We supply line paint and marking equipment to sports clubs, and lease machines to groundsmen from our own depots. We want a satellite-guided robot that paints field lines by itself, so that one person can mark several pitches in a day.

1. Paint: it carries our 10 litre can (230 x 186 x 314 mm high, 46 mm neck bore, 13 kg full). One can must do a football pitch, about 700 m of line.
2. Lines: 50 to 120 mm wide, within 20 mm of the plan. The robot must not roll over the line it is painting.
3. Energy: five hours' work on a charge at an average draw of 80 W. The system is 36 V, to suit our chargers.
4. Driving: about 2 m/s between jobs. It works on pitches that fall 2% and climbs short 10 degree ramps with a full can.
5. Size: through an 850 mm gate, and into a van space 1,050 mm long and 800 mm high. At most 40 kg without paint, for two people to lift.
6. At least 80 mm clear under the body, wheels and their mounts apart.
7. Emergency stop: from full speed to rest within 1 m, even if the supply fails.
8. It works in rain and paint splash and is rinsed with a hose.
9. The can is changed without tools. Our depots swap a failed drive within 15 minutes.
10. It takes our survey antenna: 5/8-11 thread, 152 mm across, 64 mm high.
11. Volume is 400 a year. Build cost is at most EUR 5,000 each, with at most EUR 15,000 of tooling in all.
12. The maker is a contract builder of small machines. It has machining, sheet, tube and welding shops and an assembly hall, and regular suppliers of castings, forgings, extrusions, moulded and vacuum-formed plastics, rubber, gears, coatings and circuit boards.

---

**What the grass asks of the wheels**

I plan for 36 kg of robot and 13 kg of paint: 49 kg, or 481 N. I take rolling resistance on grass as 9% of weight, so level driving needs 43 N. With wheels of 200 mm radius that is 4.3 Nm at each of two driven wheels. A 2% fall raises it to 5.3 Nm, and a 10 degree ramp to about 13 Nm for some seconds. I therefore ask for 8 Nm steady and 20 Nm peak. For structure I take 200 N on a drive wheel and triple it for bumps, so 600 N.

**Where the nozzle, can and antenna go**

Four fixed wheels steered by skidding would tear the turf. Two driven wheels and one caster turn on the spot without scrubbing.

A nozzle hung 250 mm behind the axle would move sideways 4.4 mm for each degree of heading error. I put it 10 mm behind the axle, where a degree costs 0.2 mm. It sits 112 mm left of centre, so a 120 mm line lies between 52 and 172 mm from the centre line. The caster's tread ends at 23 mm and the left tyre starts beyond 250 mm, so neither touches the line.

The can stands to the right, 68 mm ahead of the axle, so the caster's load hardly changes as it empties. The antenna stands above the axle on a tube arch, clear of hood and can. At that height 1 degree of roll shifts it by more than 11 mm, so the electronics need an inertial unit to correct for tilt. The model doesn't name one yet.

The battery lies flat in a trough ahead of the wheels and slides out to the left. The electronics sit on the deck, mostly ahead of it.

A 400 Wh pack would last five hours at 80 W, but marking can draw more. Rolling takes 47 W, pump, valve and computer are rated at 54 W, and I allow 40 W for losses and wheel brakes: 141 W, or 705 Wh in five hours. The pack therefore holds 720 Wh in forty cells of 5 Ah, ten in series and four in parallel. Laid lengthwise, five wide, two high and four in a row, they take about 108 x 43 x 280 mm. The case of 150 x 68 x 365 mm has 60 mm of height above the slide rail and 327 mm between grip and contacts.

**Holding the axles at both ends**

A wheel on a stub axle would save the outer tubes. The motor cable has to leave through the inner axle end, though, which is M12 with a 7 mm bore. As a cantilever it would see 600 N x 50 mm = 30 Nm, or about 330 MPa on the hollow thread core before any side load. I hold both ends. A 25.4 mm tube runs from the arch over the tyre, down outside the wheel and forward to the frame. Overall width is 733 mm.

The base is 25.4 mm square tube with a 2 mm wall in 6063, which saws and welds easily. Deck, bulkhead, can compartment and tool wall are 5052 sheet from 2.28 to 3.04 mm, cut by laser and folded. All of it is welded in one jig, with the four dropouts clamped on one flatted bar, and then powder coated. Stress and fatigue at the welds under the 600 N have still to be worked out.

**A hood without a mould**

An injection mould for the hood would cost more than the whole tooling budget. A vacuum-formed hood needs a cheaper tool, but also trimming and backing plates at the buttons. I fold the hood from one 1.9 mm sheet with four bends of about 44 degrees and weld on a flat nose. It needs no tool of its own, and 400 a year suits laser and brake.

**Torque inside the hub**

A direct-drive hub would need a motor of 8 Nm steady, with the weight and copper that brings. Chains or open gears would collect wet grass. I use a bought outer-rotor motor of 1.9 Nm steady and 5 Nm peak, behind a planetary stage in the hub.

- Ratio: 103 / 23 teeth = 4.48 with the carrier fixed.
- Steady torque: 1.9 x 4.48 x 0.94 = 8.0 Nm. Peak: 21 Nm.
- Speed: 430 rpm / 4.48 = 96 rpm, or 2.0 m/s.

At peak each of three planets carries 5 Nm / 11.5 mm / 3 = 145 N per mesh. On 11 mm wide acetal teeth of module 1 that is about 34 MPa at the root. Acetal runs quietly between steel gears, but these teeth bend both ways and the motor warms them. Their fatigue strength at hub temperature must be worked out before release, and wear tested; if it falls short, the planets need a stronger material.

Sun, ring, pins and carrier are 42CrMo4. The ring gear is knurled, because the aluminium shell grows away from it when warm. Shell and cover are turned from 6061 and run on two 6202 bearings 71 mm apart. The cover lies inside the spoke circle, so the motor comes out of a laced wheel. Rim, spokes, tyre and tube are bicycle parts.

**Starting a line sharply**

A valve in the feed to the nozzle would leave paint standing in the hose. Instead the pump circulates the paint whenever the nozzle is shut. Paint reaches a small manifold at the nozzle and returns to the can through a normally open valve. Closing that valve raises the pressure past the 1.5 bar check valve, and the nozzle sprays. If power fails the return opens and spraying stops.

The nozzle gives 0.8 l/min at 3 bar. I mark at 1.1 m/s, or 66 m/min. The strainer draws air once about 0.9 l is left, so a can gives 9.1 / 0.8 x 66 = 750 m.

**Setting the width by height**

Changing nozzles for each width would mean a box of tips. A 50 degree fan paints 50 mm from 54 mm above the ground and 120 mm from 129 mm. The nozzle therefore slides over 100 mm, and two screens slide 35 mm each to stay just outside the fan, against wind and mist.

The whole tool also lifts 80 mm for travel. Its guides span 132 mm on the rail. Pushed at its rear edge, 180 mm from the rail, it binds only above a friction of 132 / (2 x 180) = 0.37. Everything is set by hand and clamped with knobs or thumb screws; motors would add cost for settings that seldom change.

**Stopping by shorted motors**

The stop button drops the supply relay, and relays on the drivers short the motor windings. I estimate 3.2 Nm per rad/s at each wheel, or 160 N per m/s in all. That gives 49 kg x 2 m/s / 160 = 0.6 m if the tyres hold. At 2 m/s it takes 320 N from two tyres that carry at most 400 N, so on grass, above all when it is wet, they slide at first and the stop is longer. On hard ground the gears may briefly see 32 Nm at the wheel, against 21 Nm at peak drive. That means about 48 MPa in the acetal teeth, and a wheel that strips them loses its brake, so the same sum must cover it; that is to be tested too.

**Cables, hoses and water**

Boards sit in a bought IP66 box under the hood, walled off from the paint by the bulkhead, with sealed sockets in its walls. Each motor lead ends in a sealed plug on the side rail behind the hood, so a wheel comes off with the hood shut. The suction hose is 720 mm long and the return hose 800 mm, so the plug and its tubes lift out of the can and park in a clip.

**Assembly and service**

After coating, the finished wheels slide up into slotted dropouts. A forked shim then takes up the pull of the welds. Caster, pump, tool and electronics follow, then cables and hood, and last the battery and can.

To change the can, the user undoes two thumb screws, lifts off the rear panel, pulls the plug and lifts the can out.

**Check against the brief**

- One can per pitch: 750 m by calculation; coverage to be tested.
- Line width 50 to 120 mm: not shown with paint. With the tool fully lowered the nozzle rises to 138 mm at most, so 120 mm needs a fan of at least 47 degrees there, and paint may narrow the nominal 50; to be tested, with a wider tip if it does. Accuracy of 20 mm: to be tested. Wheels clear of the line: met, by 29 mm at the caster when driving straight; in tight curves the caster can cross the line's path, but ahead of the paint. In a turn on the spot the caster sweeps a circle of 0.66 m radius, so the controller must first drive the robot 0.7 m past the line's end.
- Five hours: met by calculation, 720 Wh / 80 W = 9.0 h with a new pack. If it marks without a break at 47 + 54 + 40 = 141 W, the pack lasts 5.1 h, with hardly any reserve; the average draw is to be tested. 36 V: met.
- Speed: met, 2.0 m/s. 2% fall: met, 5.3 of 8 Nm. 10 degree ramp: enough torque for seconds only, as steady torque climbs 4.4 degrees. It also needs grip of about 0.4, so wet grass is to be tested.
- Size: met, 923 x 733 x 720 mm, or 970 mm long with the caster swung forward. Mass: 36 kg without the wheel brakes asked for below, which may add 4 kg at most; to be weighed with them.
- Ground clearance: met with the tool raised, 88 mm under the battery trough; missed while marking, as the screens hang 20 mm above the ground. A 50 mm line needs the nozzle at 54 mm, so I ask the buyer whether the 80 mm may apply to travel only.
- Stop within 1 m: on the level estimated 0.6 m with full grip; to be tested, above all on wet grass. With sliding tyres 1 m takes about 110 N, a grip of at least 0.27; if wet grass gives less, top speed must come down there, and I would have to ask the buyer. Missed on a ramp: the model has no wheel brakes, and on 10 degrees the robot creeps at about 0.25 m/s on grass and up to 0.5 m/s on a hard surface. Before release each drive wheel must get a spring-applied brake that closes when the supply drops and holds at least 14 Nm when wet, about 1.5 times the 520 N x sin 10° x 0.2 m / 2 = 9.0 Nm of the ramp, as robot and paint may grow to 53 kg. The hub is full and the motor lead has no spare core, so the brake must grip the wheel from the frame; its place there and the current that keeps it open have to be worked out.
- Rain and rinsing: the box and the plugs on it are sealed, the small plugs on the hood's switches are not, and must give way to sealed ones. The battery and its dock contacts lie in an open trough with no stated sealing and need a rating against the hose; all to be tested.
- Can change without tools: met, but the full can must be lifted about 90 mm over the tray's rear lip. Drive swap in 15 minutes: to be tested.
- Antenna: met, with a 5/8-11 stud.
- Build cost and tooling: not costed, so neither limit is shown; both have to be priced at 400 a year. The folded hood, the bicycle parts and the hand settings serve it. Hub shells turned from solid bar work against it, but need no die.

design.py (build123d, millimetres) builds the pieces and their assembly, and ends with product, the parts list, where each made piece names the folder of its shop programs. Its other words: bodies: what moves as one, the first standing still; joins: how the copies of a body hold; joints: a tree, each at 0 in the pose drawn; holds_by: the pair that keeps a setting, or hand, or load; stops: copies that meet at the end of a range; couples: gears, screws, belts and cables; rolls: how it runs on the floor; order: each copy with the way it comes from, and how far; show: about six seconds of the product at work; along: threaded on before the wire is fixed; carries: the load of its use; yearly: how many are made in a year; spec: the ratings, loads, sizes and flows of such a product; drives: what moves each axis; tools: tool points with their payload; harnesses: wires and cables with their ends, holds and runs, cut to length. Part 1 of 4:

FILE: design.py
"""Sports field line marking robot: x points to the rear, y to the robot's right, the origin lies under the drive axle."""
from math import acos, atan2, cos, degrees, pi, radians, sin, tan

from build123d import *


X, Y, Z = Vector(1, 0, 0), Vector(0, 1, 0), Vector(0, 0, 1)
SIDES = LEFT, RIGHT = -1, 1
ABOVE, BELOW = (Align.CENTER, Align.CENTER, Align.MIN), (Align.CENTER, Align.CENTER, Align.MAX)

# Stock and standard holes
SKIN, SHEET, PLATE, THICK = 1.9, 2.28, 3.04, 4.76
TUBE, TUBE_WALL = 25.4, 2
PITCH = {3: 0.5, 4: 0.7, 5: 0.8, 6: 1, 8: 1.25}
CLEAR = {3: 3.4, 4: 4.5, 5: 5.5, 6: 6.6, 8: 9}
CLINCH = {4: (5.4, 7.9, 2), 5: (6.4, 8.7, 2)}  # hole, body, height
STANDOFF_D, STANDOFF_H = 4.2, 10
PORT_D, PORT_PITCH, PORT_CORE, PORT_DEPTH = 13.16, 1.337, 11.8, 9  # G1/4, ISO 228
PORT_STUD, PORT_NUT, PORT_NECK, PORT_NECK_SPAN = 8, 6.5, 11.5, (-0.7, 2.8)  # adjustable stud ends, sealed by an O-ring under a lock nut
PORT_SEAL_D, PORT_CORD, PORT_SEAL_Z, PORT_CONE = 11, 2.5, 1, 18.4  # the O-ring and the mouth of the nut's 90 degree cone
HOSE_D, HOSE_BORE, PIPE_D, PIPE_WALL = 8, 6, 7.938, 0.9
PUSH_FIT_D, PUSH_FIT_DEPTH, PUSH_FIT_LEG, ELBOW_OFFSET = 15, 14, 22, 12
LEAD_IN, SLIP = 0.5, 0.02
PRESS, WARM_PRESS, SEAT_PRESS, SOFT_PRESS = 0.04, 0.08, 0.02, 0.09  # interference: ground steel, steel in aluminium, bearing seats (N7), plastics
CORD, CORD_ROOM, CORD_GROOVE = 1.5, 1.2, 2  # O-rings, squeezed 20%

# Base frame
NOSE_X, NOSE_HALF, TAPER = -720, 122, 9.5
FRAME_Z = 190
RAIL_Z, DECK_Z = FRAME_Z + TUBE / 2, FRAME_Z + TUBE
DECK_TOP = DECK_Z + PLATE
RAIL_END_X, RAIL_CORNER = -45, 1
VENT_D = 3
MITRE = (90 - TAPER) / 2
BULKHEAD_X, SLOPE = -202, 9.5
CROSS_RAIL_X = {"front": -540, "rear": BULKHEAD_X - TUBE / 2 + 4}
DECK_INSET, DECK_END_X, DECK_LIP_HALF, DECK_LIP_TOP = 7, -212, 80, 258

# Arch, side tubes and handle
AXLE_Z, HUB_WIDTH = 200, 100  # bicycle front hub, 100 over the shoulders
ARCH_X, ARCH_D, ARCH_BEND, LEG_Y = -8, 31.75, 64, 210
LEG_FOOT_Z, ARCH_SHOULDER_Z, ARCH_PEAK_Z = 222, 604, 632
SLEEVE_D, SLEEVE_WALL, SLEEVE_Z, SLEEVE_LENGTH = 38.1, 3, 266, 286
BOSS_D, BOSS_Z, BOSS_H = 44, 610, 46
STUD_D, STUD_PITCH, STUD_H, STUD_RELIEF = 15.875, 2.309, 17, (12.6, 5)  # 5/8-11 UNC survey thread
DROPOUT_Y = LEG_Y + ARCH_D / 2
WHEEL_Y = DROPOUT_Y + THICK + HUB_WIDTH / 2
SIDE_Y = WHEEL_Y + HUB_WIDTH / 2 + THICK + TUBE / 2
SIDE_TOP_Z, SIDE_KNEE_X, SIDE_END_X, SIDE_TRIM, TUBE_BEND = 432, -245, -445, 24, 55
HANDLE_HALF, HANDLE_FOOT, HANDLE_SHOULDER, HANDLE_PEAK = 172, 172, 252, 334  # up the bulkhead
SLOT_ANGLE, SLOT_WIDTH, SLOT_THROAT, SLOT_FLARE = 35, 10.2, 14, 15
BRACKET_HALF, BRACKET_FRONT, BRACKET_REAR, BRACKET_RIB_FROM, BRACKET_H = 43, -48, 28, -15, 36
TORQUE_SCREW_AT = (19, -6)

# Hood
NOSE_TOP_Z, FACET, HOOD_BEND = 392, 22, 4
HOOD_GAP = 0.4
NOSE_SCREW_Y, NOSE_SCREW_Z = 58, 244
SIDE_SCREWS = [(-232, 264), (-253, 392)]  # x, z
BULKHEAD_FLANGE = 27
STOP_AT, POWER_AT, PUCK_AT = (-358, 0), (-420, 0), (-320, -95)
PRIME_AT = [(-308, 102), (-336, 102)]
BUMPERS_AT = [(x, s * y) for x, y in ((-648, 73), (-477, 108)) for s in SIDES]
STOP_D, BUTTON_D, PUCK_STUD = 22, 19, 16
STOP_DEPTH, BUTTON_DEPTH, PUCK_DEPTH, PRIME_BEZEL, START_BEZEL = 36, 26, 16, 9, 2
GROMMET_HOLE = 20  # the plugs pass through the grommets
BULKHEAD_WAYS = {"left motor": (-172, 24), "right motor": (172, 24), "antenna": (168, 54), "valve": (-168, 105), "pump": (-45, 62)}

# Battery box
BAY_X, BAY_WIDTH, BAY_Z = -287, 160, 92
BAY_LEFT, BAY_RIGHT, BAY_MOUTH, BAY_LIP, BAY_LEDGE = -226, 200, -135, 10, 18
BAND_Z, BAND_H, BAND_OVERHANG = 148, 22, 8
PACK_SIZE, PACK_END_Y = (150, 365, 68), 168
DOCK_RAIL, DOCK_BLOCK = (60, 300, 5), (110, 28, 90)
DOCK_SCREWS = [(x, y) for x in (-14, 14) for y in (-270, -30)]
DOCK_LEAD_H, DOCK_NOSE, DOCK_RAMP = 83, (12, 36), (2.5, 18)  # the nose and its ramp: depth, length
CATCH_WIDTH, CATCH_LEG, CATCH_SCREW, CATCH_SETTING = 40, 28, 18, 2

# Paint compartment
PAINT_RIGHT, PAINT_LEFT = LEG_Y - SLEEVE_D / 2, -13
PAINT_Y, PAINT_HALF = (PAINT_RIGHT + PAINT_LEFT) / 2, (PAINT_RIGHT - PAINT_LEFT) / 2 - SHEET
TRAY_Z, TRAY_TOP, TRAY_FRONT, TRAY_REAR, TRAY_LEDGE, TRAY_LIP = 150, 228, -189, 69, 18, 10
WALL_FRONT_Z, WALL_TOP_Z, WALL_NOTCH = 452, 482, (-145, 282)
WALL_RIB = (12, 200, 11)  # from, to, width
PANEL_X, PANEL_LEAN, PANEL_H, PANEL_FLANGE, PANEL_PLAY = 81, SLOPE, 290, 42, 0.4
PANEL_TAB_Y, PANEL_TAB, PANEL_SCREW = 50, (24, 8), (80, 25)
PANEL_SIDE = [(5, 32), (95, 32), (140, 13), (215, 13), (240, PANEL_FLANGE)]  # up the panel, width of its side flanges
HOSE_WAY, HOSE_WAY_D = (-213, 425), 24
CLIP_AT, CLIP_JAWS, CLIP_H, CLIP_AXIS_H = (-132, 374), 10.6, 10, 7
CLIP_MOUTH = (5.3, 8.7)  # widths of its lead-in at the tube's axis and at the top
CAN_X, CAN_SIZE, CAN_H, CAN_WALL = -68, (230, 186, 280), 314, 1.5
NECK_X, NECK_BORE, PIPE_OFFSET = -66, 46, 11
PLUG_D, PLUG_H, PLUG_RIBS, PLUG_TAB = 54, 16, (-11, -5), (30, 62, 5)
SUCTION_TOP_Z, SUCTION_LENGTH, RETURN_TOP_Z, RETURN_LENGTH = 608, 424, 498, 98
SUCTION_Y, RETURN_Y = PAINT_Y + PIPE_OFFSET, PAINT_Y - PIPE_OFFSET
FILTER_X, FILTER_HALF = -152, 32
MESH_Z, MESH_D, FILTER_OUTLET = (-39, -6), 20, (-13, -4, -10.3, 4)

# Tool bay and pump
TOOL_Y, TOOL_WALL_X, TOOL_WALL_TOP, TOOL_CHEEK_TOP = -112, -102, 490, 480
TIE_HOLES, TIE_HOLE_D = [(-65, 471), (53, 474), (53, 465)], 5
VALVE_WAY = (-54, 420)  # y from the tool's middle, z
GLAND_D, GLAND_BORE, GLAND_H, GLAND_THREAD = 12, 4.4, 20, 7
PUMP_X, PUMP_Z, PUMP_PORT_H, PUMP_PORT_Y, PUMP_LEAD_H, PUMP_D = -157, 240, 185, 50, 36, 76
PUMP_FEET = [(s * 42, z) for z in (285, 365) for s in SIDES]
MOUNT_D, MOUNT_H, MOUNT_STUD, MOUNT_THREAD, FOOT_T = 16, 15, 12, 6, 3
TOOL_SCREWS = [(s * 60, z) for z in (236, 446) for s in SIDES]

# Spray tool
TOOL_DROP, NOZZLE_DOWN, NOZZLE_UP = 80, 65, 35
LINE, LINE_MIN, LINE_MAX = 80, 50, 120
TOOL_HALF, TOOL_FRONT, TOOL_REAR, TOOL_Z, TOOL_TOP = 72, -94, 105, 130, 408
BEAM_X, BEAM_Z, BEAM_H, KNOB_Z, KNOB_STUD = -45, 319, 63, 356, 25
BEAM_WINDOW = [(13.5, 22, 2), (62, 22, 5), (62, 52, 5), (21, 52, 3), (21, 36, 6), (13.5, 28, 3)]  # the web widens round the knob
CLAMP_BLOCK = (-32, 21)  # from and to, about the knob
GUIDE_SIZE, GUIDE_SCREW_Y, GUIDE_PLAY = (34, 62, 6), 23, 0.5
TOOL_RAIL_X, TOOL_RAIL, TOOL_RAIL_TOP, RAIL_SCREW_Y, RAIL_THREAD = -72, (12.7, 25.4), 462, 6.5, 11
GUIDE_BAR_Z, GUIDE_BAR_WIDTH = 262, 36
TOOL_RAIL_Z = GUIDE_BAR_Z - GUIDE_SIZE[2] - TOOL_DROP
INDEX_Y, INDEX_Z = 7, [BEAM_Z + BEAM_H + GUIDE_SIZE[2] + 3.8 + 10 * k for k in range(5)]
NOZZLE_X, NOZZLE_RAIL_Y, NOZZLE_RAIL_WIDTH, NOZZLE_RAIL_SCREWS = 10, -36, 30, (164, 332)
MANIFOLD_Z, MANIFOLD_H, MANIFOLD_WIDTH, MANIFOLD_FOOT, MANIFOLD_FILLET = 260, 40, 30, 16, 8.5
MANIFOLD_BACK, MANIFOLD_BRANCH, MANIFOLD_CORNER = BEAM_X + PLATE - NOZZLE_X, 15, 3
GUIDE_PIN_D, GUIDE_PIN_Z, GUIDE_PIN_OUT, GUIDE_SLOT, NUT_PLATE_T = 6, 13, 8, 6.3, 6.35
BAR_Z, BAR_WIDTH, SCREEN_SPAN, SCREEN_SCREW = 151, 34, 77, 12
WIDTH_MARKS, WIDTH_MARK = (60, 80, 100, 120), (9, 2.5)  # line widths; length and width of their notches
SCREEN_TAB, SCREEN_REACH, SCREEN_SLOT, SCREEN_Z, SCREEN_TOP = 24, 16, 6, 100, 164
VALVE_LENGTH, COIL_Y, COIL_TOP, CHECK_H, TIP_H, FAN = 33, 20, 60, 45, 12, 50
CAP_THREAD, CAP_PITCH = 17.46, 1.588  # 11/16-16 sprayer nozzle thread

# Hub motor, along the axle from the wheel's middle plane outward
MODULE, SUN_TEETH, PLANET_TEETH, BACKLASH = 1, 23, 40, 0.1
RING_TEETH = SUN_TEETH + 2 * PLANET_TEETH
ORBIT, PLANET_ANGLES = MODULE * (SUN_TEETH + PLANET_TEETH) / 2, (0, 120, 240)
AXLE_ENDS, AXLE_THREAD, AXLE_PITCH, AXLE_FLATS, AXLE_PLAIN = (-66.5, 74), 12, 1.25, 10, 54.5
INNER_NUT, INNER_NUT_FLANGE = (17, 10), (24, 2)  # across, height; the low nut leaves the motor's lead room to bend
SHIM_D, SHIM_T, SHIM_TAB = 24, 1.52, 26
SHOULDER = HUB_WIDTH / 2 - SHIM_T
JOURNAL, STATOR_BORE, COLLAR_D, SUN_PASS = 15 - SLIP, 17, 20, 16  # the inner rings stand still, and slide on their journals
STATOR_SEAT = STATOR_BORE - SLIP
INNER_BEARING_Z, OUTER_BEARING_Z, SEAL_Z = -42, 29, (-47.5, 41)
WAVE_GAP, WAVE_T, WAVE_BORE, WAVE_PRESS = 0.7, 0.3, 15.2, 0.1
COLLAR_Z, ROTOR_SEAT_END = (-18, -15), -5
CABLE_BORE, CABLE_BORE_END, WINDOW_Z, WINDOW_LENGTH, WINDOW_WIDTH, WINDOW_FLOOR = 7, -21, -24.5, 12, 6.8, 0.5
KEY_LENGTH, KEY_ROOM = 10, 0.3
KEYS = STATOR_KEY, CARRIER_KEY = (4, 6, -24.5, 6), (5, 4.5, 23, 10)  # DIN 6885: width, floor of the seat from the axis, z, bearing length
STATOR_D, STACK_Z, STACK, SLOTS, POLES, STATOR_LEAD_R, LEAD_D = 90, -24, 18, 18, 20, 22, 5.4
END_TURNS, HALL_R, HALL_SIZE, HALL_DEPTH = 4.5, 44.1, (1.5, 4, 3), 5
HALL_ANGLES, THERMISTOR_AT = (30, 90, 150), (39, 70)  # three slots apart, which is 120 electrical degrees
MAGNET_BORE, YOKE_D, BELL_D, BELL_WEB, BELL_HUB = 91, 101, 106, (2, 5), 33
SUN_BORE, SUN_SHANK, SUN_Z = 16.5, 20, (-3, 5, 17.5)
PLANET_Z, PLANET_WIDTH, PLANET_LIP, PLANET_BEARING_Z, SNAP_GROOVE = 6.5, 11, 18, 8, (22.6, 1.1)
PIN_D, PIN_JOURNAL, PIN_SHANK, PIN_COLLAR, PIN_GROOVE = 8, 8.005, 8.03, 11, (6, 0.8)
CARRIER_Z, CARRIER_T, CARRIER_D, CARRIER_HUB = 18, 6, 80, 21
CARRIER_H = OUTER_BEARING_Z - WAVE_GAP - CARRIER_Z
RING_D, RING_Z, RING_WIDTH, RING_TOOTH = 112, 6, 12, (0.85, 1.25)
RING_LEDGE, PLANET_RELIEF = 107, 1  # inside the ring gear's ledge the shell stands back from the planets, beyond the hub's end play
TOOTH_ENTRY = (2.5, 1)  # radial, axial: chamfer on the tooth ends that slide into mesh
SHELL_D, SHELL_BORE, MOUTH_D, MOUTH_Z, SHELL_ROOM = 119, 112.5, 125.5, -30, 90
FLANGE_D, FLANGE_Z, FLANGE_T, HUB_BOSS = 142, 17, 3, 44
COVER_T, COVER_PCD, COVER_SCREWS, SPIGOT_H, SHELL_THREAD = 3, 119, 10, 4.8, 8.5
COVER_SEAL_D, COVER_SEAL_Z = 110, -27.8
BELL_WINDOWS, BELL_WINDOW_D = 6, 16
BEARINGS = {"6202": (15, 35, 11), "6803": (17, 26, 5), "608": (8, 22, 7), "6005": (25, 47, 12)}
SEAL = (15, 25, 5)

# Wheel
BEAD_R, RIM_R, RIM_WIDTH, RIM_BED, LUGS = 152.5, 140, 28, 6, 48  # ETRTO 305 bead seat
WELL_WIDTH, TAPE_T, VALVE_HOLE = 15, 0.6, 8.4
SPOKES, SPOKE_D, SPOKE_PCD, SPOKE_HOLE, SPOKE_STAGGER, NIPPLE_D = 10, 2, 131, 2.6, 3, 4  # spokes a side
SPOKE_ELBOW_Z = FLANGE_Z - 1.5
SPOKE_LEAN = degrees(atan2(SPOKE_ELBOW_Z - SPOKE_STAGGER, RIM_R - SPOKE_PCD / 2))
SPOKE_LENGTH, SPOKE_HEAD, NIPPLE_FROM, NIPPLE_SEAT, CASING_R, BEAD_GRIP = 77, 3.8, 65, 77, 175, 0.3
DISC_D, DISC_HOLE, DISC_FLAT, DISC_DISH, DISC_T, DISC_Z = 298, 92, 144, 19, 1.21, 35
DISC_PCD, DISC_SCREWS, DISC_SEAT = 105, 5, 118

# Caster
SWIVEL_X, TRAIL, CASTER_R, CASTER_WIDTH, CASTER_RIM_R = -635, 45, 90, 46, 62
FORK_T, CROWN_T, FORK_HALF, FORK_CROWN, FORK_Z, FORK_EYE = 3.42, 7.94, 31, 28, 187, 14  # three welded plates, as the brake folds no U so deep
HEAD_D, HEAD_H, HEAD_FLANGE, HEAD_FLANGE_T, HEAD_PCD, HEAD_WAIST = 58, 64, 100, 12, 80, 42
HEAD_Z, CASTER_PLATE_T = 201, 6.35
STEM_D, STEM_COLLAR, STEM_SPIGOT, STEM_THREAD, STEM_PITCH, STEM_TIP, STEM_RELIEF = 25 - SLIP, 31, 25, 16, 2, 32, (13, 4)
AXLE_SPACER, STEM_SPACER = (8.2, 12), (25.4, 31.75)  # bore, outside

# Electronics
BOX_X, BOX_SIZE, BOX_WALL, BOX_POST, LID_H, LID_THREAD, BOX_SEAL_D = -430, (300, 230, 95), 3, 16, 18, 13, 7
GASKET_T, GASKET_SQUEEZE = 1.5, 0.25
AERIAL_SOCKET, LINK_SOCKET, SOCKET_H = (21, -6), (4, 38), 10
BOX_SCREWS = [(sx * 135, sy * 66) for sx in SIDES for sy in SIDES]
LID_SCREWS = [(sx * (BOX_SIZE[0] - BOX_POST) / 2, sy * (BOX_SIZE[1] - BOX_POST) / 2) for sx in SIDES for sy in SIDES]
CHASSIS_H, CHASSIS_SIZE = 7, (284, 212)
FEED_AT, FEED_D = (-250, 90), 32  # the battery lead's way through the deck
BARRELS = {"M8": (10, 0.75, 13), "M12": (16, 1.5, 19), "push-pull": (14, 1, 17), "SMA": (6.35, 0.706, 8)}  # of panel sockets: thread, pitch, across flats
BARREL_OUT, BARREL_IN, BARREL_NUT = 7, 9, 2.5
ENTRIES = {  # sockets in the box's walls: copy, barrel, place, way out
    "left motor": ("Motor socket-1", "push-pull", (105, -BOX_SIZE[1] / 2, 64), -Y), "right motor": ("Motor socket-2", "push-pull", (105, BOX_SIZE[1] / 2, 64), Y),
    "pump": ("Pump socket-1", "M8", (BOX_SIZE[0] / 2, -45, 60), X), "valve": ("Valve socket-1", "M8", (60, -BOX_SIZE[1] / 2, 78), -Y),
    "battery": ("Battery socket-1", "M12", (BOX_SIZE[0] / 2, 0, 42), X), "panel": ("Panel socket-1", "M12", (BOX_SIZE[0] / 2, 42, 72), X),
    "antenna": ("Coax socket-1", "SMA", (60, BOX_SIZE[1] / 2, 78), Y), "aerial": ("Coax socket-2", "SMA", (BOX_SIZE[0] / 2, -5, 80), X),
}
BOARD_T, BOARD_HOLE, BOARD_MARGIN, BOARD_CORNER = 1.6, 3.2, 4.5, 3
BOARD_SIZE = {"driver": (96, 78), "power": (150, 92), "carrier": (84, 92), "computer": (60, 92)}
BOARDS_AT = [("driver", 78, -61), ("driver", 78, 61), ("power", -53, -52), ("carrier", -20, 52), ("computer", -98, 52)]
BOARD_Z = DECK_TOP + CHASSIS_H + STANDOFF_H
SOCKETS = {  # x, y, turn on each board
    "driver": {"J1": (-41, 12, 90), "J2": (-41, -12, 90), "J3": (40, 11, 90), "J4": (41, -14, 90)},
    "power": {"J1": (51, 34, 0), "J2": (68, -2, 90), "J3": (68, 20, 90), "J4": (68, -19, 90), "J5": (54, -36, 0), "J6": (-14, 39, 0), "J7": (-38, 39, 0)},
    "carrier": {"J1": (-10, -39, 0), "J2": (36, -26, 90), "J3": (36, -5, 90), "J4": (36, 20, 90), "J5": (-36, 20, 90), "J6": (5, 26, 0)},
}
PEG_D, PEG_AT = 3, (8.02, -3.18)  # pegs of the Molex Mega-Fit header
BUS_NETS = ("CANH", "CANL", "GND", "+12V_LOOP", "+12V_SAFE", "SIDE")
PHASE_NETS, HALL_NETS = ("PHASE_U", "PHASE_V", "PHASE_W"), ("+5V", "HALL_U", "HALL_V", "HALL_W", "GND", "TEMP")
LINK_NETS = ("+5V", "GND", "PUMP", "VALVE", "ENABLE", "I_PUMP", "I_VALVE", "V_PACK", "GND")
PACK_NETS = ("+36V", "+36V", "GND", "GND")  # two contacts to a pole
BUTTON_NETS, COMPUTER_NETS = ("PUMP_KEY", "NOZZLE_KEY", "START_KEY"), ("+5V", "GND", "MCU_TX", "MCU_RX", "GNSS_TX", "GNSS_RX")
PANEL_NETS = ("+12V_LOOP", "+12V_SAFE", *(net for button in BUTTON_NETS for net in (button, "GND")))
ANTENNA_D, ANTENNA_RIM, ANTENNA_H, SOCKET_AT = 152, 38, 64, (-42, 0, 14)


# ---------------------------------------------------------------- places worked out from the sizes

def half_width(x):
    """Half the outer width of base frame and hood at x."""
    return NOSE_HALF + (x - NOSE_X) * tan(radians(TAPER))


def roof_z(x):
    return NOSE_TOP_Z + (x - NOSE_X) * tan(radians(SLOPE))


def flank(side):
    """Outward normal of a side of the hood."""
    return Vector(-sin(radians(TAPER)), side * cos(radians(TAPER)), 0)


def polar(r, angle):
    return r * cos(radians(angle)), r * sin(radians(angle))


def facing(point, normal):
    """A place at point whose z axis is normal."""
    return Plane(point, z_dir=normal).location


ROOF_UP = Z.rotate(Axis.Y, -SLOPE)
BULKHEAD = Plane((BULKHEAD_X, 0, DECK_Z), x_dir=Y, z_dir=X.rotate(Axis.Y, -SLOPE))  # its rear face
PANEL = Plane((PANEL_X, PAINT_Y, TRAY_TOP), x_dir=Y, z_dir=X.rotate(Axis.Y, -PANEL_LEAN))  # its inner face
NOSE = Vector(NOSE_X, 0, DECK_Z)
SLOT_WAY = X.rotate(Axis.Y, SLOT_ANGLE)
SPOKE_LINE = Plane((SPOKE_PCD / 2, 0, SPOKE_ELBOW_Z), x_dir=Y, z_dir=X.rotate(Axis.Y, SPOKE_LEAN))
SPOKE_PLACES = [Rot(0, 0, 180 * k / SPOKES) * Rot(180 * (k % 2), 0, 0) for k in range(2 * SPOKES)]
VALVE_STEM = Plane((0, 0, 0), z_dir=X.rotate(Axis.Z, 90 / SPOKES))


def on_roof(x, y):
    return Plane((x, y, roof_z(x)), x_dir=BULKHEAD.z_dir, z_dir=ROOF_UP).location


def hood_screw_places():
    return [facing((x, s * half_width(x), z), flank(s)) for s in SIDES for x, z in SIDE_SCREWS]


def bearing_seat(number, press=SEAT_PRESS):
    """Diameter and depth of the seat of a bearing's outer ring."""
    return BEARINGS[number][1] - press, BEARINGS[number][2]


def board_holes(kind):
    length, width = BOARD_SIZE[kind]
    return [(sx * (length / 2 - BOARD_MARGIN), sy * (width / 2 - BOARD_MARGIN)) for sx in SIDES for sy in SIDES]


def arch_path():
    """Centre line of a half arch, from the foot of its leg."""
    return [(0, 0, 0), (0, 0, ARCH_SHOULDER_Z - LEG_FOOT_Z), (0, 10 - LEG_Y, ARCH_PEAK_Z - LEG_FOOT_Z)]


def side_tube_path(side):
    """Centre line of a side tube before its ends are cut, from the middle of the axle."""
    knee, end = Vector(SIDE_KNEE_X, side * SIDE_Y, RAIL_Z), Vector(SIDE_END_X, side * half_width(SIDE_END_X), RAIL_Z)
    points = [(ARCH_X, side * (LEG_Y + 6), SIDE_TOP_Z), (ARCH_X, side * SIDE_Y, SIDE_TOP_Z), (ARCH_X, side * SIDE_Y, RAIL_Z), knee, end + (end - knee).normalized() * SIDE_TRIM]
    return [Vector(p) - Z * AXLE_Z for p in points]


def handle_path():
    return [(-HANDLE_HALF, HANDLE_FOOT, 0), (-HANDLE_HALF, HANDLE_SHOULDER, 0), (0, HANDLE_PEAK, 0), (HANDLE_HALF, HANDLE_SHOULDER, 0), (HANDLE_HALF, HANDLE_FOOT, 0)]


def rail_y(x):
    """Centre line of a side rail at x."""
    return half_width(x) - TUBE / 2 / cos(radians(TAPER))


RAIL_START_X = NOSE_X + TUBE / 2
RAIL_MIDDLE_X = (RAIL_START_X + RAIL_END_X) / 2
RAILS = {"nose": (2 * rail_y(RAIL_START_X), MITRE, -MITRE),  # length on the centre line, mitres of the two ends
         "side": ((RAIL_END_X - RAIL_START_X) / cos(radians(TAPER)), -MITRE, TAPER),
         **{name: (2 * rail_y(x) - TUBE / cos(radians(TAPER)), TAPER, -TAPER) for name, x in CROSS_RAIL_X.items()}}


def rail_vents():
    """Place and way in of the holes through which cross rails and side tube breathe into a side rail while they are welded."""
    tubes = [*[(x, -Y) for x in CROSS_RAIL_X.values()], (SIDE_END_X, Y)]
    return [(X * (x - RAIL_MIDDLE_X + out.Y * TUBE / 2 * sin(radians(TAPER))) / cos(radians(TAPER)) + out * TUBE / 2, -out) for x, out in tubes]


# ---------------------------------------------------------------- features, used inside BuildPart

def slab(plane, corners, thickness, mode=Mode.ADD):
    """An outline extruded from plane; a corner is (u, v) or (u, v, radius)."""
    with BuildSketch() as outline:
        Polygon(*[c[:2] for c in corners], align=None)
        for u, v, radius in (c for c in corners if len(c) == 3):
            fillet(outline.vertices().sort_by_distance((u, v, 0))[0], radius)
    extrude(plane * outline.sketch, thickness, dir=plane.z_dir, mode=mode)


def oblong(u0, v0, u1, v1, radius=None):
    return [(u, v, radius) if radius else (u, v) for u, v in ((u0, v0), (u1, v0), (u1, v1), (u0, v1))]


def turned(corners, mode=Mode.ADD):
    """A section revolved about z; a corner is (diameter, z) or (diameter, z, radius)."""
    with BuildSketch() as section:
        Polygon(*[(c[0] / 2, c[1]) for c in corners], align=None)
        for d, z, radius in (c for c in corners if len(c) == 3):
            fillet(section.vertices().sort_by_distance((d / 2, z, 0))[0], radius)
    revolve(Plane.XZ * section.sketch, Axis.Z, mode=mode)


def rod(d, start, way, length, mode=Mode.ADD):
    """A cylinder from start along way."""
    with Locations(facing(start, way)):
        Cylinder(d / 2, length, align=ABOVE, mode=mode)


def holes(places, d, reach=8):
    """Holes through one wall, along the z axis of each place."""
    with Locations(*places):
        Hole(d / 2, reach)


def tapped(places, size, depth):
    """Blind threads below each place, drilled three pitches deeper."""
    with Locations(*places):
        Cylinder(size / 2, depth, align=BELOW, mode=Mode.SUBTRACT)
        Cylinder((size - PITCH[size]) / 2, depth + 3 * PITCH[size], align=BELOW, mode=Mode.SUBTRACT)


def slot(plane, centres, width, depth, mode=Mode.SUBTRACT):
    """A round-ended slot along the plane's x axis."""
    with BuildSketch(plane) as outline:
        SlotCenterToCenter(centres, width)
    extrude(outline.sketch, depth, mode=mode)


def keyway(key, length):
    width, floor, *_ = key
    slab(Plane.XY, oblong(0, -width / 2, floor + width + KEY_ROOM, width / 2), length, Mode.SUBTRACT)


def hexagon(across, z, height, mode=Mode.ADD):
    with BuildSketch(Plane.XY.offset(z)) as outline:
        RegularPolygon(across / 2, 6, major_radius=False)
    extrude(outline.sketch, height, mode=mode)


def bend(a, b, up, t, angle=90, radius=None):
    """A bend toward up on the edge a-b of a sheet's inner face; seen from up the sheet lies left of a-b.
    Gives the plane of the flange: x along the edge, y away from the bend, z into the metal."""
    a, b = Vector(a), Vector(b)
    along = (b - a).normalized()
    hinge = Axis(a + up * (radius or t), -along)
    with BuildSketch(Plane(a, x_dir=along, z_dir=along.cross(up))) as edge:
        Rectangle((b - a).length, t, align=(Align.MIN, Align.MAX))
    revolve(edge.sketch, hinge, angle)
    inward = up.rotate(Axis((0, 0, 0), -along), angle)
    return Plane(hinge.position - inward * (radius or t), x_dir=along, z_dir=-inward)


def flange(a, b, up, t, width, angle=90, radius=None, corner=3):
    """A bend and a plain flange of that flat width."""
    plane, length = bend(a, b, up, t, angle, radius), (Vector(b) - Vector(a)).length
    slab(plane, [(0, 0), (length, 0), *oblong(0, 0, length, width, corner)[2:]], t)


def bent_tube(points, d, radius):
    with BuildLine() as path:
        FilletPolyline(*points, radius=radius)
    with BuildSketch(Plane(points[0], z_dir=Vector(points[1]) - Vector(points[0]))) as section:
        Circle(d / 2)
        Circle(d / 2 - TUBE_WALL, mode=Mode.SUBTRACT)
    sweep(section.sketch, path.wire())


def flank_angle(teeth, r, thinning):
    """Half the angle of a 20 degree involute tooth at radius r."""
    pressure, pitch_r = radians(20), MODULE * teeth / 2
    roll = acos(min(1, pitch_r * cos(pressure) / r))
    return degrees((pi * MODULE / 2 - thinning) / (2 * pitch_r) + tan(pressure) - pressure - tan(roll) + roll)


def gear_outline(teeth, inner=1.25, outer=1, thinning=BACKLASH):
    """Involute teeth from inner modules under the pitch circle to outer modules over it, the first on +x."""
    radii = [MODULE * (teeth / 2 + k) for k in (-inner, 0, outer)]
    rise, fall, following = ([polar(r, turn + s * flank_angle(teeth, r, thinning)) for r in radii] for turn, s in ((0, -1), (0, 1), (360 / teeth, -1)))
    with BuildLine() as tooth:
        ThreePointArc(*rise)
        Line(rise[2], fall[2])
        ThreePointArc(*fall[::-1])
        Line(fall[0], following[0])
    with BuildSketch() as outline:
        make_face([edge.rotate(Axis.Z, 360 * k / teeth) for k in range(teeth) for edge in tooth.edges()])
    return outline.sketch


# ---------------------------------------------------------------- frame

def make_rail(name):
    """A square tube of the base frame along x, mitred at both ends."""
    length, *mitres = RAILS[name]
    with BuildPart() as rail:
        with BuildSketch(Plane.YZ):
            RectangleRounded(TUBE, TUBE, RAIL_CORNER)
            Rectangle(TUBE - 2 * TUBE_WALL, TUBE - 2 * TUBE_WALL, mode=Mode.SUBTRACT)
        extrude(amount=length / 2 + TUBE, both=True)
        for end, mitre in zip(SIDES, mitres):
            split(bisect_by=Plane(X * end * length / 2, z_dir=X.rotate(Axis.Z, -mitre) * -end))
    return rail.part


def make_nose_rail():
    return make_rail("nose")


def make_side_rail():
    with BuildPart() as rail:
        add(make_rail("side"))
        holes([facing(*vent) for vent in rail_vents()], VENT_D)
    return rail.part


def make_front_cross_rail():
    return make_rail("front")


def make_rear_cross_rail():
    return make_rail("rear")


def make_arch_half():
    with BuildPart() as arch:
        bent_tube(arch_path(), ARCH_D, ARCH_BEND)
        rod(BOSS_D, (0, -LEG_Y, BOSS_Z - LEG_FOOT_Z), Z, BOSS_H, Mode.SUBTRACT)  # coped to the boss
    return arch.part


def make_leg_sleeve():
    """Doubles the right leg where the paint compartment hangs on it."""
    with BuildPart() as sleeve:
        turned(oblong(SLEEVE_D - 2 * SLEEVE_WALL, 0, SLEEVE_D, SLEEVE_LENGTH))
    return sleeve.part


def boss_outline():
    top = BOSS_H + STUD_H
    return [(BOSS_D, 0), (BOSS_D, BOSS_H - 1), (BOSS_D - 2, BOSS_H), (STUD_D, BOSS_H), (STUD_D, top - 1.5), (STUD_D - 3, top)]


def make_antenna_boss():
    neck, relief = STUD_RELIEF
    with BuildPart() as boss:
        turned([(0, 0), *boss_outline(), (0, BOSS_H + STUD_H)])
        turned(oblong(neck, BOSS_H, STUD_D + 1, BOSS_H + relief), Mode.SUBTRACT)
    return boss.part


def make_side_tube(side):
    with BuildPart() as tube:
        bent_tube(side_tube_path(side), TUBE, TUBE_BEND)
        rod(SLEEVE_D if side == RIGHT else ARCH_D, (ARCH_X, side * LEG_Y, SIDE_TOP_Z - AXLE_Z - TUBE), Z, 2 * TUBE, Mode.SUBTRACT)  # coped to the leg
        with Locations(facing((SIDE_END_X, side * half_width(SIDE_END_X), RAIL_Z - AXLE_Z), flank(side))):  # mitred to the side rail
            Box(4 * TUBE, 4 * TUBE, 2 * TUBE, align=BELOW, mode=Mode.SUBTRACT)
    return tube.part


def make_left_side_tube():
    return make_side_tube(LEFT)


def make_right_side_tube():
    return make_side_tube(RIGHT)


def make_handle():
    with BuildPart() as handle:
        bent_tube(handle_path(), TUBE, TUBE_BEND)
    return handle.part


def axle_slot(angle, depth, length=0, throat=SLOT_THROAT):
    """The section of the axle's flatted end, drawn out by length toward angle; beyond the throat it flares."""
    half = SLOT_WIDTH / 2
    edge = [(0, half), (throat, half), (length, half + (length - throat) * tan(radians(SLOT_FLARE)))]
    with BuildSketch() as outline:
        Circle(AXLE_THREAD / 2 + 0.1)
        Rectangle(2 * AXLE_THREAD, SLOT_WIDTH, mode=Mode.INTERSECT)
        if length:
            Polygon(*[(u, s * v) for s in SIDES for u, v in edge[::-s]], align=None)
    extrude(Rot(0, 0, angle) * outline.sketch, depth, mode=Mode.SUBTRACT)


def make_inner_dropout():
    """About the axle. It forks over the end of the side rail and lies against the arch leg."""
    low, high, nose = FRAME_Z - AXLE_Z - 0.1, DECK_Z - AXLE_Z + 0.1, RAIL_END_X - 24
    top = SLEEVE_Z - AXLE_Z - 4
    with BuildPart() as dropout:
        slab(Plane.XY, [(nose, low), (nose, -24, 4), (26, -24, 4), (26, 12, 8), (6, top, 4), (-24, top, 4), (nose, high + 12, 4), (nose, high), (RAIL_END_X, high), (RAIL_END_X, low)], THICK)
        axle_slot(-SLOT_ANGLE, THICK, 60)
    return dropout.part


def make_hub_bracket():
    """The outer dropout: a channel about the axle, its slot open toward +y."""
    radius = 1.25 * THICK
    half = BRACKET_HALF - THICK - radius
    with BuildPart() as bracket:
        slab(Plane.XY, [(-half, BRACKET_REAR), (-half, BRACKET_RIB_FROM), (6 - half, BRACKET_RIB_FROM), (6 - half, BRACKET_FRONT, 6),
                        (half - 6, BRACKET_FRONT, 6), (half - 6, BRACKET_RIB_FROM), (half, BRACKET_RIB_FROM), (half, BRACKET_REAR)], THICK)
        for s in SIDES:
            flange(*[(s * half, y, THICK) for y in (BRACKET_RIB_FROM, BRACKET_REAR)][::s], Z, THICK, BRACKET_H - THICK - radius, radius=radius, corner=8)
        axle_slot(90, THICK, 40)
        holes([(s * TORQUE_SCREW_AT[0], TORQUE_SCREW_AT[1]) for s in SIDES], CLINCH[5][0])
    return bracket.part


def make_torque_plate():
    """Takes the motor's reaction from the axle's flats to a screw in the hub bracket."""
    with BuildPart() as plate:
        slab(Plane.XY, oblong(-14, -14.5, TORQUE_SCREW_AT[0] + 9, 14.5, 7), PLATE)
        axle_slot(90, PLATE)
        holes([TORQUE_SCREW_AT], CLEAR[5])
    return plate.part


def make_shoulder_washer():
    """Hard strip that spreads the thrust of the axle's narrow shoulder over the aluminium dropout."""
    with BuildPart() as washer:
        Cylinder(SHIM_D / 2, SHIM_T, align=ABOVE)
        axle_slot(90, SHIM_T)
    return washer.part


def make_axle_shim():
    """The inner shoulder's washer is forked and pushed in after the wheel, which so enters with play; thinner or thicker strip takes up the pull of the welds."""
    with BuildPart() as shim:
        slab(Plane.XY, oblong(-SHIM_D / 2, -SHIM_TAB, SHIM_D / 2, SHIM_D / 2, 4), SHIM_T)
        axle_slot(90, SHIM_T, SHIM_D, SHIM_D / 3)
    return shim.part


def caster_holes():
    holes([(0, 0)], HEAD_D + 0.6)
    holes(PolarLocations(HEAD_PCD / 2, 4, 45), CLEAR[8])


def make_caster_plate():
    """Fills the front bay under the deck and leads the caster's blows into the four rails; its corners clear their welds."""
    front, rear = NOSE_X + TUBE, CROSS_RAIL_X["front"] - TUBE / 2
    edge = [(x - SWIVEL_X, half_width(x) - TUBE / cos(radians(TAPER))) for x in (front, rear)]
    with BuildPart() as plate:
        slab(Plane.XY, [(x, s * y, 14) for s in SIDES for x, y in edge[::s]], CASTER_PLATE_T)
        caster_holes()
        holes([(BOX_X - SWIVEL_X + x, y) for x, y in BOX_SCREWS[:2]], 12)  # room for the deck's nuts
    return plate.part


def make_deck():
    """About the caster's swivel axis; the lip at its front carries the nose of the hood."""
    lip, front = NOSE_X + SKIN + 2.25 * PLATE, NOSE_X + 14
    edge = [(lip, DECK_LIP_HALF), (front, DECK_LIP_HALF), (front, half_width(front) - DECK_INSET), (DECK_END_X - 26, half_width(DECK_END_X - 26) - DECK_INSET), (DECK_END_X, half_width(DECK_END_X) - 2 * DECK_INSET)]
    with BuildPart() as deck:
        slab(Plane.XY, [(x - SWIVEL_X, s * y) for s in SIDES for x, y in edge[::s]], PLATE)
        flange((lip - SWIVEL_X, DECK_LIP_HALF, PLATE), (lip - SWIVEL_X, -DECK_LIP_HALF, PLATE), Z, PLATE, DECK_LIP_TOP - DECK_TOP - 1.25 * PLATE, radius=1.25 * PLATE)
        holes([facing((NOSE_X - SWIVEL_X, s * NOSE_SCREW_Y, NOSE_SCREW_Z - DECK_Z), X) for s in SIDES], CLINCH[5][0])
        caster_holes()
        holes([(BOX_X - SWIVEL_X + x, y) for x, y in BOX_SCREWS], CLINCH[5][0])
        holes([(FEED_AT[0] - SWIVEL_X, FEED_AT[1])], FEED_D)
    return deck.part


def make_bulkhead():
    """Rear wall of the hood, its rear face on z = 0; the hood lies on its three flanges."""
    radius = 1.25 * PLATE
    top = BULKHEAD.to_local_coords(Vector(NOSE_X, 0, NOSE_TOP_Z)).Y - SKIN
    shoulder, crown = top - FACET - 2, top - radius - PLATE

    def edge(v):
        centre = BULKHEAD.from_local_coords((0, v, -PLATE - radius))
        return half_width(centre.X) - (SKIN + PLATE + radius) / cos(radians(TAPER))

    ridge = edge(crown) - FACET
    outline = [(edge(0) - 4, PLATE * tan(radians(SLOPE))), (edge(0) - 4, 6), (edge(6), 6), (edge(shoulder), shoulder), (edge(shoulder) - 3, shoulder), (ridge, crown - 3), (ridge, crown)]
    with BuildPart() as bulkhead:
        slab(Plane.XY, [(s * u, v) for s in SIDES for u, v in outline[::s]], -PLATE)
        for s in SIDES:
            flange(*[(s * edge(v), v, -PLATE) for v in (shoulder, 6)][::s], -Z, PLATE, BULKHEAD_FLANGE, BULKHEAD.z_dir.get_angle(flank(s)), radius)
        flange((-ridge, crown, -PLATE), (ridge, crown, -PLATE), -Z, PLATE, BULKHEAD_FLANGE - 10, radius=radius)
        holes([BULKHEAD.location.inverse() * place for place in hood_screw_places()], CLINCH[5][0])
        holes(BULKHEAD_WAYS.values(), GROMMET_HOLE)
    return bulkhead.part


def make_battery_box():
    """A trough under the frame, open to the left, where the pack slides in."""
    half, end, height = BAY_WIDTH / 2 - 2 * SHEET, BAY_RIGHT - 2 * SHEET, FRAME_Z - BAY_Z - 2 * SHEET
    length, mouth = end - 3 - BAY_LEFT, BAY_MOUTH - BAY_LEFT
    with BuildPart() as box:
        slab(Plane.XY, [(-half, BAY_LEFT), (half, BAY_LEFT), (half, end - 3), (half - 3, end - 3), (half - 3, end), (3 - half, end), (3 - half, end - 3), (-half, end - 3)], SHEET)
        rear = bend((half, BAY_LEFT, SHEET), (half, end - 3, SHEET), Z, SHEET)
        slab(rear, [(0, 0), (length, 0), (length, height), (20, height), (0, height - 20)], SHEET)
        front, top = bend((-half, end - 3, SHEET), (-half, BAY_LEFT, SHEET), Z, SHEET), height - 2 * SHEET
        slab(front, [(0, 0), (length, 0), (length, BAY_LIP, 3), (length - mouth, BAY_LIP, 8), (length - mouth, top - 16, 8), (length, top - 16, 3), (length, top), (0, top)], SHEET)
        flange(front.from_local_coords((length, top, SHEET)), front.from_local_coords((0, top, SHEET)), -X, SHEET, BAY_LEDGE)
        closed = bend((half - 3, end, SHEET), (3 - half, end, SHEET), Z, SHEET)
        width = 2 * (half - 3)
        slab(closed, [(0, 0), (width, 0), (width, 3), (width + 5, 3), (width + 5, height), (-5, height), (-5, 3), (0, 3)], SHEET)
        holes([(x, PACK_END_Y + y) for x, y in DOCK_SCREWS], CLEAR[5])
        holes([(0, PACK_END_Y - PACK_SIZE[1] - CATCH_SCREW)], CLINCH[5][0])
        holes(GridLocations(110, 150, 2, 3), 8)  # drains
    return box.part


def make_box_band():
    """A rubbing strip across the closed end of the battery box."""
    with BuildPart() as band:
        slab(Plane.XY, oblong(-BAY_WIDTH / 2 - BAND_OVERHANG, 0, BAY_WIDTH / 2, BAND_H, 4), PLATE)
    return band.part


def make_battery_catch():
    """An angle that holds the pack in its dock; the face on y = 0 bears on the pack."""
    with BuildPart() as catch:
        slab(Plane.XY, [(-CATCH_WIDTH / 2, -CATCH_LEG, 3), (CATCH_WIDTH / 2, -CATCH_LEG, 3), (CATCH_WIDTH / 2, -2 * SHEET), (-CATCH_WIDTH / 2, -2 * SHEET)], SHEET)
        flange((CATCH_WIDTH / 2, -2 * SHEET, SHEET), (-CATCH_WIDTH / 2, -2 * SHEET, SHEET), Z, SHEET, CATCH_LEG - 2 * SHEET)
        slot(Plane((0, -CATCH_SCREW, 0), x_dir=Y, z_dir=Z), CATCH_SETTING, CLEAR[5], SHEET)
    return catch.part


def make_paint_tray():
    """Floor of the paint compartment, with a lipped ledge at the rear in which the panel stands."""
    front, rear, wall = TRAY_FRONT + 2 * SHEET, TRAY_REAR - 2 * SHEET, TRAY_TOP - TRAY_Z - 4 * SHEET
    narrow = PAINT_HALF - 36
    outline = [(front, narrow), (front + 4, narrow), (WALL_NOTCH[0], PAINT_HALF), (rear, PAINT_HALF)]
    with BuildPart() as tray:
        slab(Plane.XY, [(x, s * y) for s in SIDES for x, y in outline[::s]], SHEET)
        flange((front, narrow, SHEET), (front, -narrow, SHEET), Z, SHEET, wall)
        back = bend((rear, -PAINT_HALF, SHEET), (rear, PAINT_HALF, SHEET), Z, SHEET)
        slab(back, oblong(0, 0, 2 * PAINT_HALF, wall), SHEET)
        ledge = bend(back.from_local_coords((2 * PAINT_HALF, wall, SHEET)), back.from_local_coords((0, wall, SHEET)), X, SHEET)
        slab(ledge, oblong(0, 0, 2 * PAINT_HALF, TRAY_LEDGE), SHEET)
        flange(ledge.from_local_coords((2 * PAINT_HALF, TRAY_LEDGE, SHEET)), ledge.from_local_coords((0, TRAY_LEDGE, SHEET)), Z, SHEET, TRAY_LIP)
        with Locations(*[(PANEL_X + SKIN / 2, s * PANEL_TAB_Y, TRAY_TOP - TRAY_Z) for s in SIDES]):
            Box(SKIN + 1.2, PANEL_TAB[0] + 1, 4 * SHEET, mode=Mode.SUBTRACT)
        holes([(CAN_X + x, y) for x in (-90, 110) for y in (-60, 60)], 8)  # drains
    return tray.part


def make_paint_wall(side):
    """A side of the paint compartment, its inner face on y = 0, with a rib turned outward on the leaning rear edge."""
    def bulkhead_x(z):
        return BULKHEAD_X - (z - DECK_Z) * tan(radians(SLOPE))

    def rear(up, back=0):
        point = Vector(TRAY_REAR, 0, TRAY_TOP) + PANEL.y_dir * up + PANEL.z_dir * back
        return point.X, point.Z

    start, end, rib = WALL_RIB
    outline = [(WALL_NOTCH[0], TRAY_Z), (TRAY_REAR, TRAY_Z), rear(0), rear(0, -4), rear(start, -4), rear(start), rear(end), rear(end, -4), (*rear(WALL_TOP_Z - TRAY_TOP + 3, -4), 6),
               (ARCH_X - SLEEVE_D / 2, WALL_TOP_Z), (bulkhead_x(WALL_FRONT_Z), WALL_FRONT_Z), (bulkhead_x(WALL_NOTCH[1]), WALL_NOTCH[1]), (*WALL_NOTCH, 12)]
    screw = PANEL.from_local_coords((0, PANEL_SCREW[0], -PANEL_SCREW[1]))
    face = Plane((0, 0, -TRAY_Z), x_dir=X, z_dir=-Y)
    with BuildPart() as wall:
        slab(face, outline, -side * SHEET)
        flange(*[face.from_local_coords((*rear(up), -side * SHEET)) for up in (end, start)][::side], Y * side, SHEET, rib)
        holes([face.location * Pos(screw.X, screw.Z)], CLEAR[5])
        if side == LEFT:
            holes([face.location * Pos(*HOSE_WAY)], HOSE_WAY_D)
    return wall.part


def make_left_paint_wall():
    return make_paint_wall(LEFT)


def make_right_paint_wall():
    return make_paint_wall(RIGHT)


def make_rear_panel():
    """Lifts out to change the can: two tabs at its foot, two thumb screws at its sides. Flanges and screws stay behind the can's rounded corners."""
    half, (tab, drop) = PAINT_HALF - PANEL_PLAY - 2 * SKIN, PANEL_TAB
    outline = [(PANEL_TAB_Y - tab / 2, 0), (PANEL_TAB_Y - tab / 2 + 1, -drop), (PANEL_TAB_Y + tab / 2 - 1, -drop), (PANEL_TAB_Y + tab / 2, 0),
               (half - 3, 0), (half - 3, 5), (half, 5), (half, PANEL_H - 2.5), (half - 2.5, PANEL_H - 2.5), (half - 2.5, PANEL_H)]
    with BuildPart() as panel:
        slab(Plane.XY, [(s * u, v) for s in SIDES for u, v in outline[::s]], SKIN)
        for s in SIDES:
            start, end = (PANEL_H - 2.5, 5)[::s]
            side = [(5, 0), *[(*c, 3) for c in PANEL_SIDE], (PANEL_H - 2.5, PANEL_FLANGE, 3), (PANEL_H - 2.5, 0)]
            slab(bend((s * half, start, 0), (s * half, end, 0), -Z, SKIN), [(abs(c[0] - start), *c[1:]) for c in side], SKIN)
        flange((2.5 - half, PANEL_H, 0), (half - 2.5, PANEL_H, 0), -Z, SKIN, PANEL_FLANGE)
        holes([facing((s * PAINT_HALF, PANEL_SCREW[0], -PANEL_SCREW[1]), X) for s in SIDES], CLINCH[5][0])
    return panel.part


def make_tool_wall():
    """Carries the pump in front and the tool behind, its rear face on x = 0; its cheek is welded to the left leg."""
    radius = 1.25 * PLATE
    left, right = ARCH_D / 2 - LEG_Y + PLATE + radius - TOOL_Y, PAINT_LEFT - TOOL_Y
    top, cheek = TOOL_WALL_TOP - PLATE - radius - DECK_Z, TOOL_CHEEK_TOP - 2 - DECK_Z
    with BuildPart() as wall:
        slab(Plane.YZ, [(left, 0), (right, 0), (right, top), (left + 4, top), (left + 4, cheek), (left, cheek)], -PLATE)
        flange((0, left, cheek), (0, left, 0), X, PLATE, ARCH_X + 8 - TOOL_WALL_X - radius, radius=radius)
        flange((0, right, top), (0, left + 4, top), X, PLATE, 20, radius=radius)
        for spots, d in ((TOOL_SCREWS, CLINCH[5][0]), (PUMP_FEET, CLEAR[5]), ([VALVE_WAY], GLAND_D + 0.3), (TIE_HOLES, TIE_HOLE_D)):
            holes([facing((0, y, z - DECK_Z), X) for y, z in spots], d)
    return wall.part


# ---------------------------------------------------------------- hood

def make_hood():
    """One sheet about the foot of the nose: roof, two facets and two flanks."""
    front, rear = Plane.YZ, Plane(BULKHEAD.origin - NOSE, z_dir=BULKHEAD.z_dir)
    half_angle = ROOF_UP.get_angle(flank(RIGHT)) / 2
    facet = (FACET * cos(radians(TAPER)) - SKIN * (1 - ROOF_UP.dot(flank(RIGHT)))) / sin(radians(half_angle)) - 2 * HOOD_BEND * sin(radians(half_angle))

    def ends(point, way, side):
        """Where a line of the inner face meets nose and bulkhead."""
        return [point + way * ((p.origin - point).dot(p.z_dir) / way.dot(p.z_dir)) for p in (front, rear)][::side]

    def flat(plane, points):
        slab(plane, [tuple(plane.to_local_coords(p))[:2] for p in points], SKIN)

    crease = {s: ends(Vector(0, s * (NOSE_HALF - FACET), NOSE_TOP_Z - DECK_Z) - ROOF_UP * SKIN, ROOF_UP.cross(flank(s)), s) for s in SIDES}
    with BuildPart() as hood:
        flat(Plane(crease[RIGHT][0], z_dir=ROOF_UP), crease[RIGHT] + crease[LEFT])
        for s in SIDES:
            upper = bend(*crease[s], -ROOF_UP, SKIN, half_angle, HOOD_BEND)
            knuckle = ends(upper.from_local_coords((0, facet, 0)), upper.x_dir, s)
            flat(upper, [upper.origin + crease[s][1] - crease[s][0], upper.origin, *knuckle])
            lower = bend(*knuckle, -upper.z_dir, SKIN, half_angle, HOOD_BEND)
            hem = ends(Vector(lower.origin.X, lower.origin.Y, HOOD_GAP), Z.cross(flank(s)), s)
            flat(lower, [lower.origin + knuckle[1] - knuckle[0], lower.origin, *hem])
        home = Pos(-NOSE)
        holes([home * place for place in hood_screw_places()], CLEAR[5] + 0.5)
        for spots, d in (([STOP_AT], STOP_D), ([POWER_AT, *PRIME_AT], BUTTON_D), ([PUCK_AT], PUCK_STUD)):
            holes([home * on_roof(*at) for at in spots], d + 0.4)
    return hood.part


def make_nose_plate():
    half, top = NOSE_HALF - SKIN - 0.15, NOSE_TOP_Z - DECK_Z - SKIN - 0.15
    cut = FACET - 3.4
    with BuildPart() as plate:
        slab(Plane.YZ, [(-half, HOOD_GAP), (half, HOOD_GAP), (half, top - cut, HOOD_BEND), (half - cut, top, HOOD_BEND), (cut - half, top, HOOD_BEND), (-half, top - cut, HOOD_BEND)], SKIN)
        holes([facing((0, s * NOSE_SCREW_Y, NOSE_SCREW_Z - DECK_Z), X) for s in SIDES], CLEAR[5] + 0.5)
    return plate.part

# ---------------------------------------------------------------- hub motors and wheels

def axle_outline():
    """Diameters along the axle, from its inner end."""
    (inner, outer), shoulder, c = AXLE_ENDS, SHOULDER, LEAD_IN
    stator = INNER_BEARING_Z + BEARINGS["6202"][2]
    return [(AXLE_THREAD - 2, inner), (AXLE_THREAD, inner + 1), (AXLE_THREAD, -shoulder), (JOURNAL - 2 * c, -shoulder), (JOURNAL, c - shoulder), (JOURNAL, stator),
            (STATOR_SEAT - c, stator), (STATOR_SEAT, stator + c / 2), (STATOR_SEAT, COLLAR_Z[0]), (COLLAR_D, COLLAR_Z[0]), (COLLAR_D, COLLAR_Z[1]), (STATOR_SEAT, COLLAR_Z[1]),
            (STATOR_SEAT, ROTOR_SEAT_END), (SUN_PASS, ROTOR_SEAT_END + 1), (SUN_PASS, CARRIER_Z), (JOURNAL, CARRIER_Z), (JOURNAL, shoulder - c), (JOURNAL - 2 * c, shoulder),
            (AXLE_THREAD, shoulder), (AXLE_THREAD, outer - 1), (AXLE_THREAD - 2, outer)]


def make_axle():
    with BuildPart() as axle:
        turned([(0, AXLE_ENDS[0]), *axle_outline(), (0, AXLE_ENDS[1])])
        for s in SIDES:
            with Locations(*[(k * (AXLE_FLATS / 2 + 2), 0, s * (SHOULDER + 15)) for k in SIDES]):
                Box(4, JOURNAL, 30, mode=Mode.SUBTRACT)
        for width, floor, z, length in KEYS:
            slot(Plane((floor, 0, z), x_dir=Z, z_dir=X), length, width, width)
        turned([(0, AXLE_ENDS[0]), (CABLE_BORE, AXLE_ENDS[0]), (CABLE_BORE, CABLE_BORE_END), (0, CABLE_BORE_END + CABLE_BORE / 2 * tan(radians(20)))], Mode.SUBTRACT)
        slot(Plane((-WINDOW_FLOOR, 0, WINDOW_Z), x_dir=Z, z_dir=-X), WINDOW_LENGTH - WINDOW_WIDTH, WINDOW_WIDTH, COLLAR_D)
    return axle.part


def shell_outside():
    top, flange_face = SEAL_Z[1] + SEAL[2], FLANGE_Z + FLANGE_T
    return [(MOUTH_D - 1, MOUTH_Z), (MOUTH_D, MOUTH_Z + LEAD_IN), (MOUTH_D, -flange_face), (FLANGE_D, -flange_face), (FLANGE_D, flange_face), (SHELL_D, flange_face), (SHELL_D, DISC_Z - LEAD_IN), (DISC_SEAT, DISC_Z),
            (DISC_HOLE - 0.5, DISC_Z), (DISC_HOLE - 0.5, DISC_Z + 1), (DISC_HOLE - 2.5, DISC_Z + 2), (HUB_BOSS + 6, DISC_Z + 2), (HUB_BOSS, DISC_Z + 5), (HUB_BOSS, top - 1), (HUB_BOSS - 2, top)]


def shell_inside():
    (seat, width), ledge = bearing_seat("6202"), RING_Z + RING_WIDTH
    return [(SHELL_BORE + 1, MOUTH_Z), (SHELL_BORE, MOUTH_Z + LEAD_IN), (SHELL_BORE, RING_Z - 1), (RING_D, RING_Z), (RING_D, ledge),
            (RING_LEDGE, ledge), (RING_LEDGE, ledge + PLANET_RELIEF), (SHELL_ROOM, ledge + PLANET_RELIEF), (SHELL_ROOM, OUTER_BEARING_Z),
            (seat + 1, OUTER_BEARING_Z), (seat, OUTER_BEARING_Z + LEAD_IN), (seat, OUTER_BEARING_Z + width), (SEAL[1], OUTER_BEARING_Z + width), (SEAL[1], SEAL_Z[1] + SEAL[2])]


def make_hub_shell():
    """It carries both spoke flanges, so that cover and motor come out of the laced wheel."""
    with BuildPart() as shell:
        turned(shell_outside() + shell_inside()[::-1])
        turned(oblong(SHELL_D, -FLANGE_Z, FLANGE_D, FLANGE_Z), Mode.SUBTRACT)
        holes([place * Pos(SPOKE_PCD / 2, 0, FLANGE_Z) for place in SPOKE_PLACES], SPOKE_HOLE)
        tapped([facing((*polar(COVER_PCD / 2, 360 * k / COVER_SCREWS), MOUTH_Z), -Z) for k in range(COVER_SCREWS)], 3, SHELL_THREAD)
        tapped([Pos(0, 0, DISC_Z) * p for p in PolarLocations(DISC_PCD / 2, DISC_SCREWS)], 4, SHELL_THREAD)
    return shell.part


def cover_outside():
    back = MOUTH_Z - COVER_T
    return [(HUB_BOSS - 2, SEAL_Z[0]), (HUB_BOSS, SEAL_Z[0] + 1), (HUB_BOSS, back - 7), (96, back - 3), (102, back), (MOUTH_D, back), (MOUTH_D, MOUTH_Z),
            (SHELL_BORE - 0.06, MOUTH_Z), (SHELL_BORE - 0.06, MOUTH_Z + SPIGOT_H - LEAD_IN), (SHELL_BORE - 1.06, MOUTH_Z + SPIGOT_H)]


def cover_inside():
    seat, _ = bearing_seat("6202")
    return [(SEAL[1], SEAL_Z[0]), (SEAL[1], INNER_BEARING_Z), (seat, INNER_BEARING_Z), (seat, MOUTH_Z - 1), (seat + 1, MOUTH_Z - LEAD_IN),
            (BELL_D - 6, MOUTH_Z - LEAD_IN), (BELL_D, MOUTH_Z + SPIGOT_H)]


def make_hub_cover():
    with BuildPart() as cover:
        turned(cover_outside() + cover_inside()[::-1])
        turned(oblong(SHELL_BORE - 2 * CORD_ROOM, COVER_SEAL_Z - CORD_GROOVE / 2, SHELL_BORE, COVER_SEAL_Z + CORD_GROOVE / 2), Mode.SUBTRACT)
        holes([Pos(0, 0, MOUTH_Z) * p for p in PolarLocations(COVER_PCD / 2, COVER_SCREWS)], CLEAR[3])
    return cover.part


def make_rotor_bell():
    """A cup that carries the magnet ring; it is pressed onto the rotor hub."""
    with BuildPart() as bell:
        turned([(BELL_D, STACK_Z), (BELL_D, BELL_WEB[1] - 1), (BELL_D - 2, BELL_WEB[1]), *bell_inside()[::-1]])
        holes(PolarLocations(ORBIT, BELL_WINDOWS), BELL_WINDOW_D)
    return bell.part
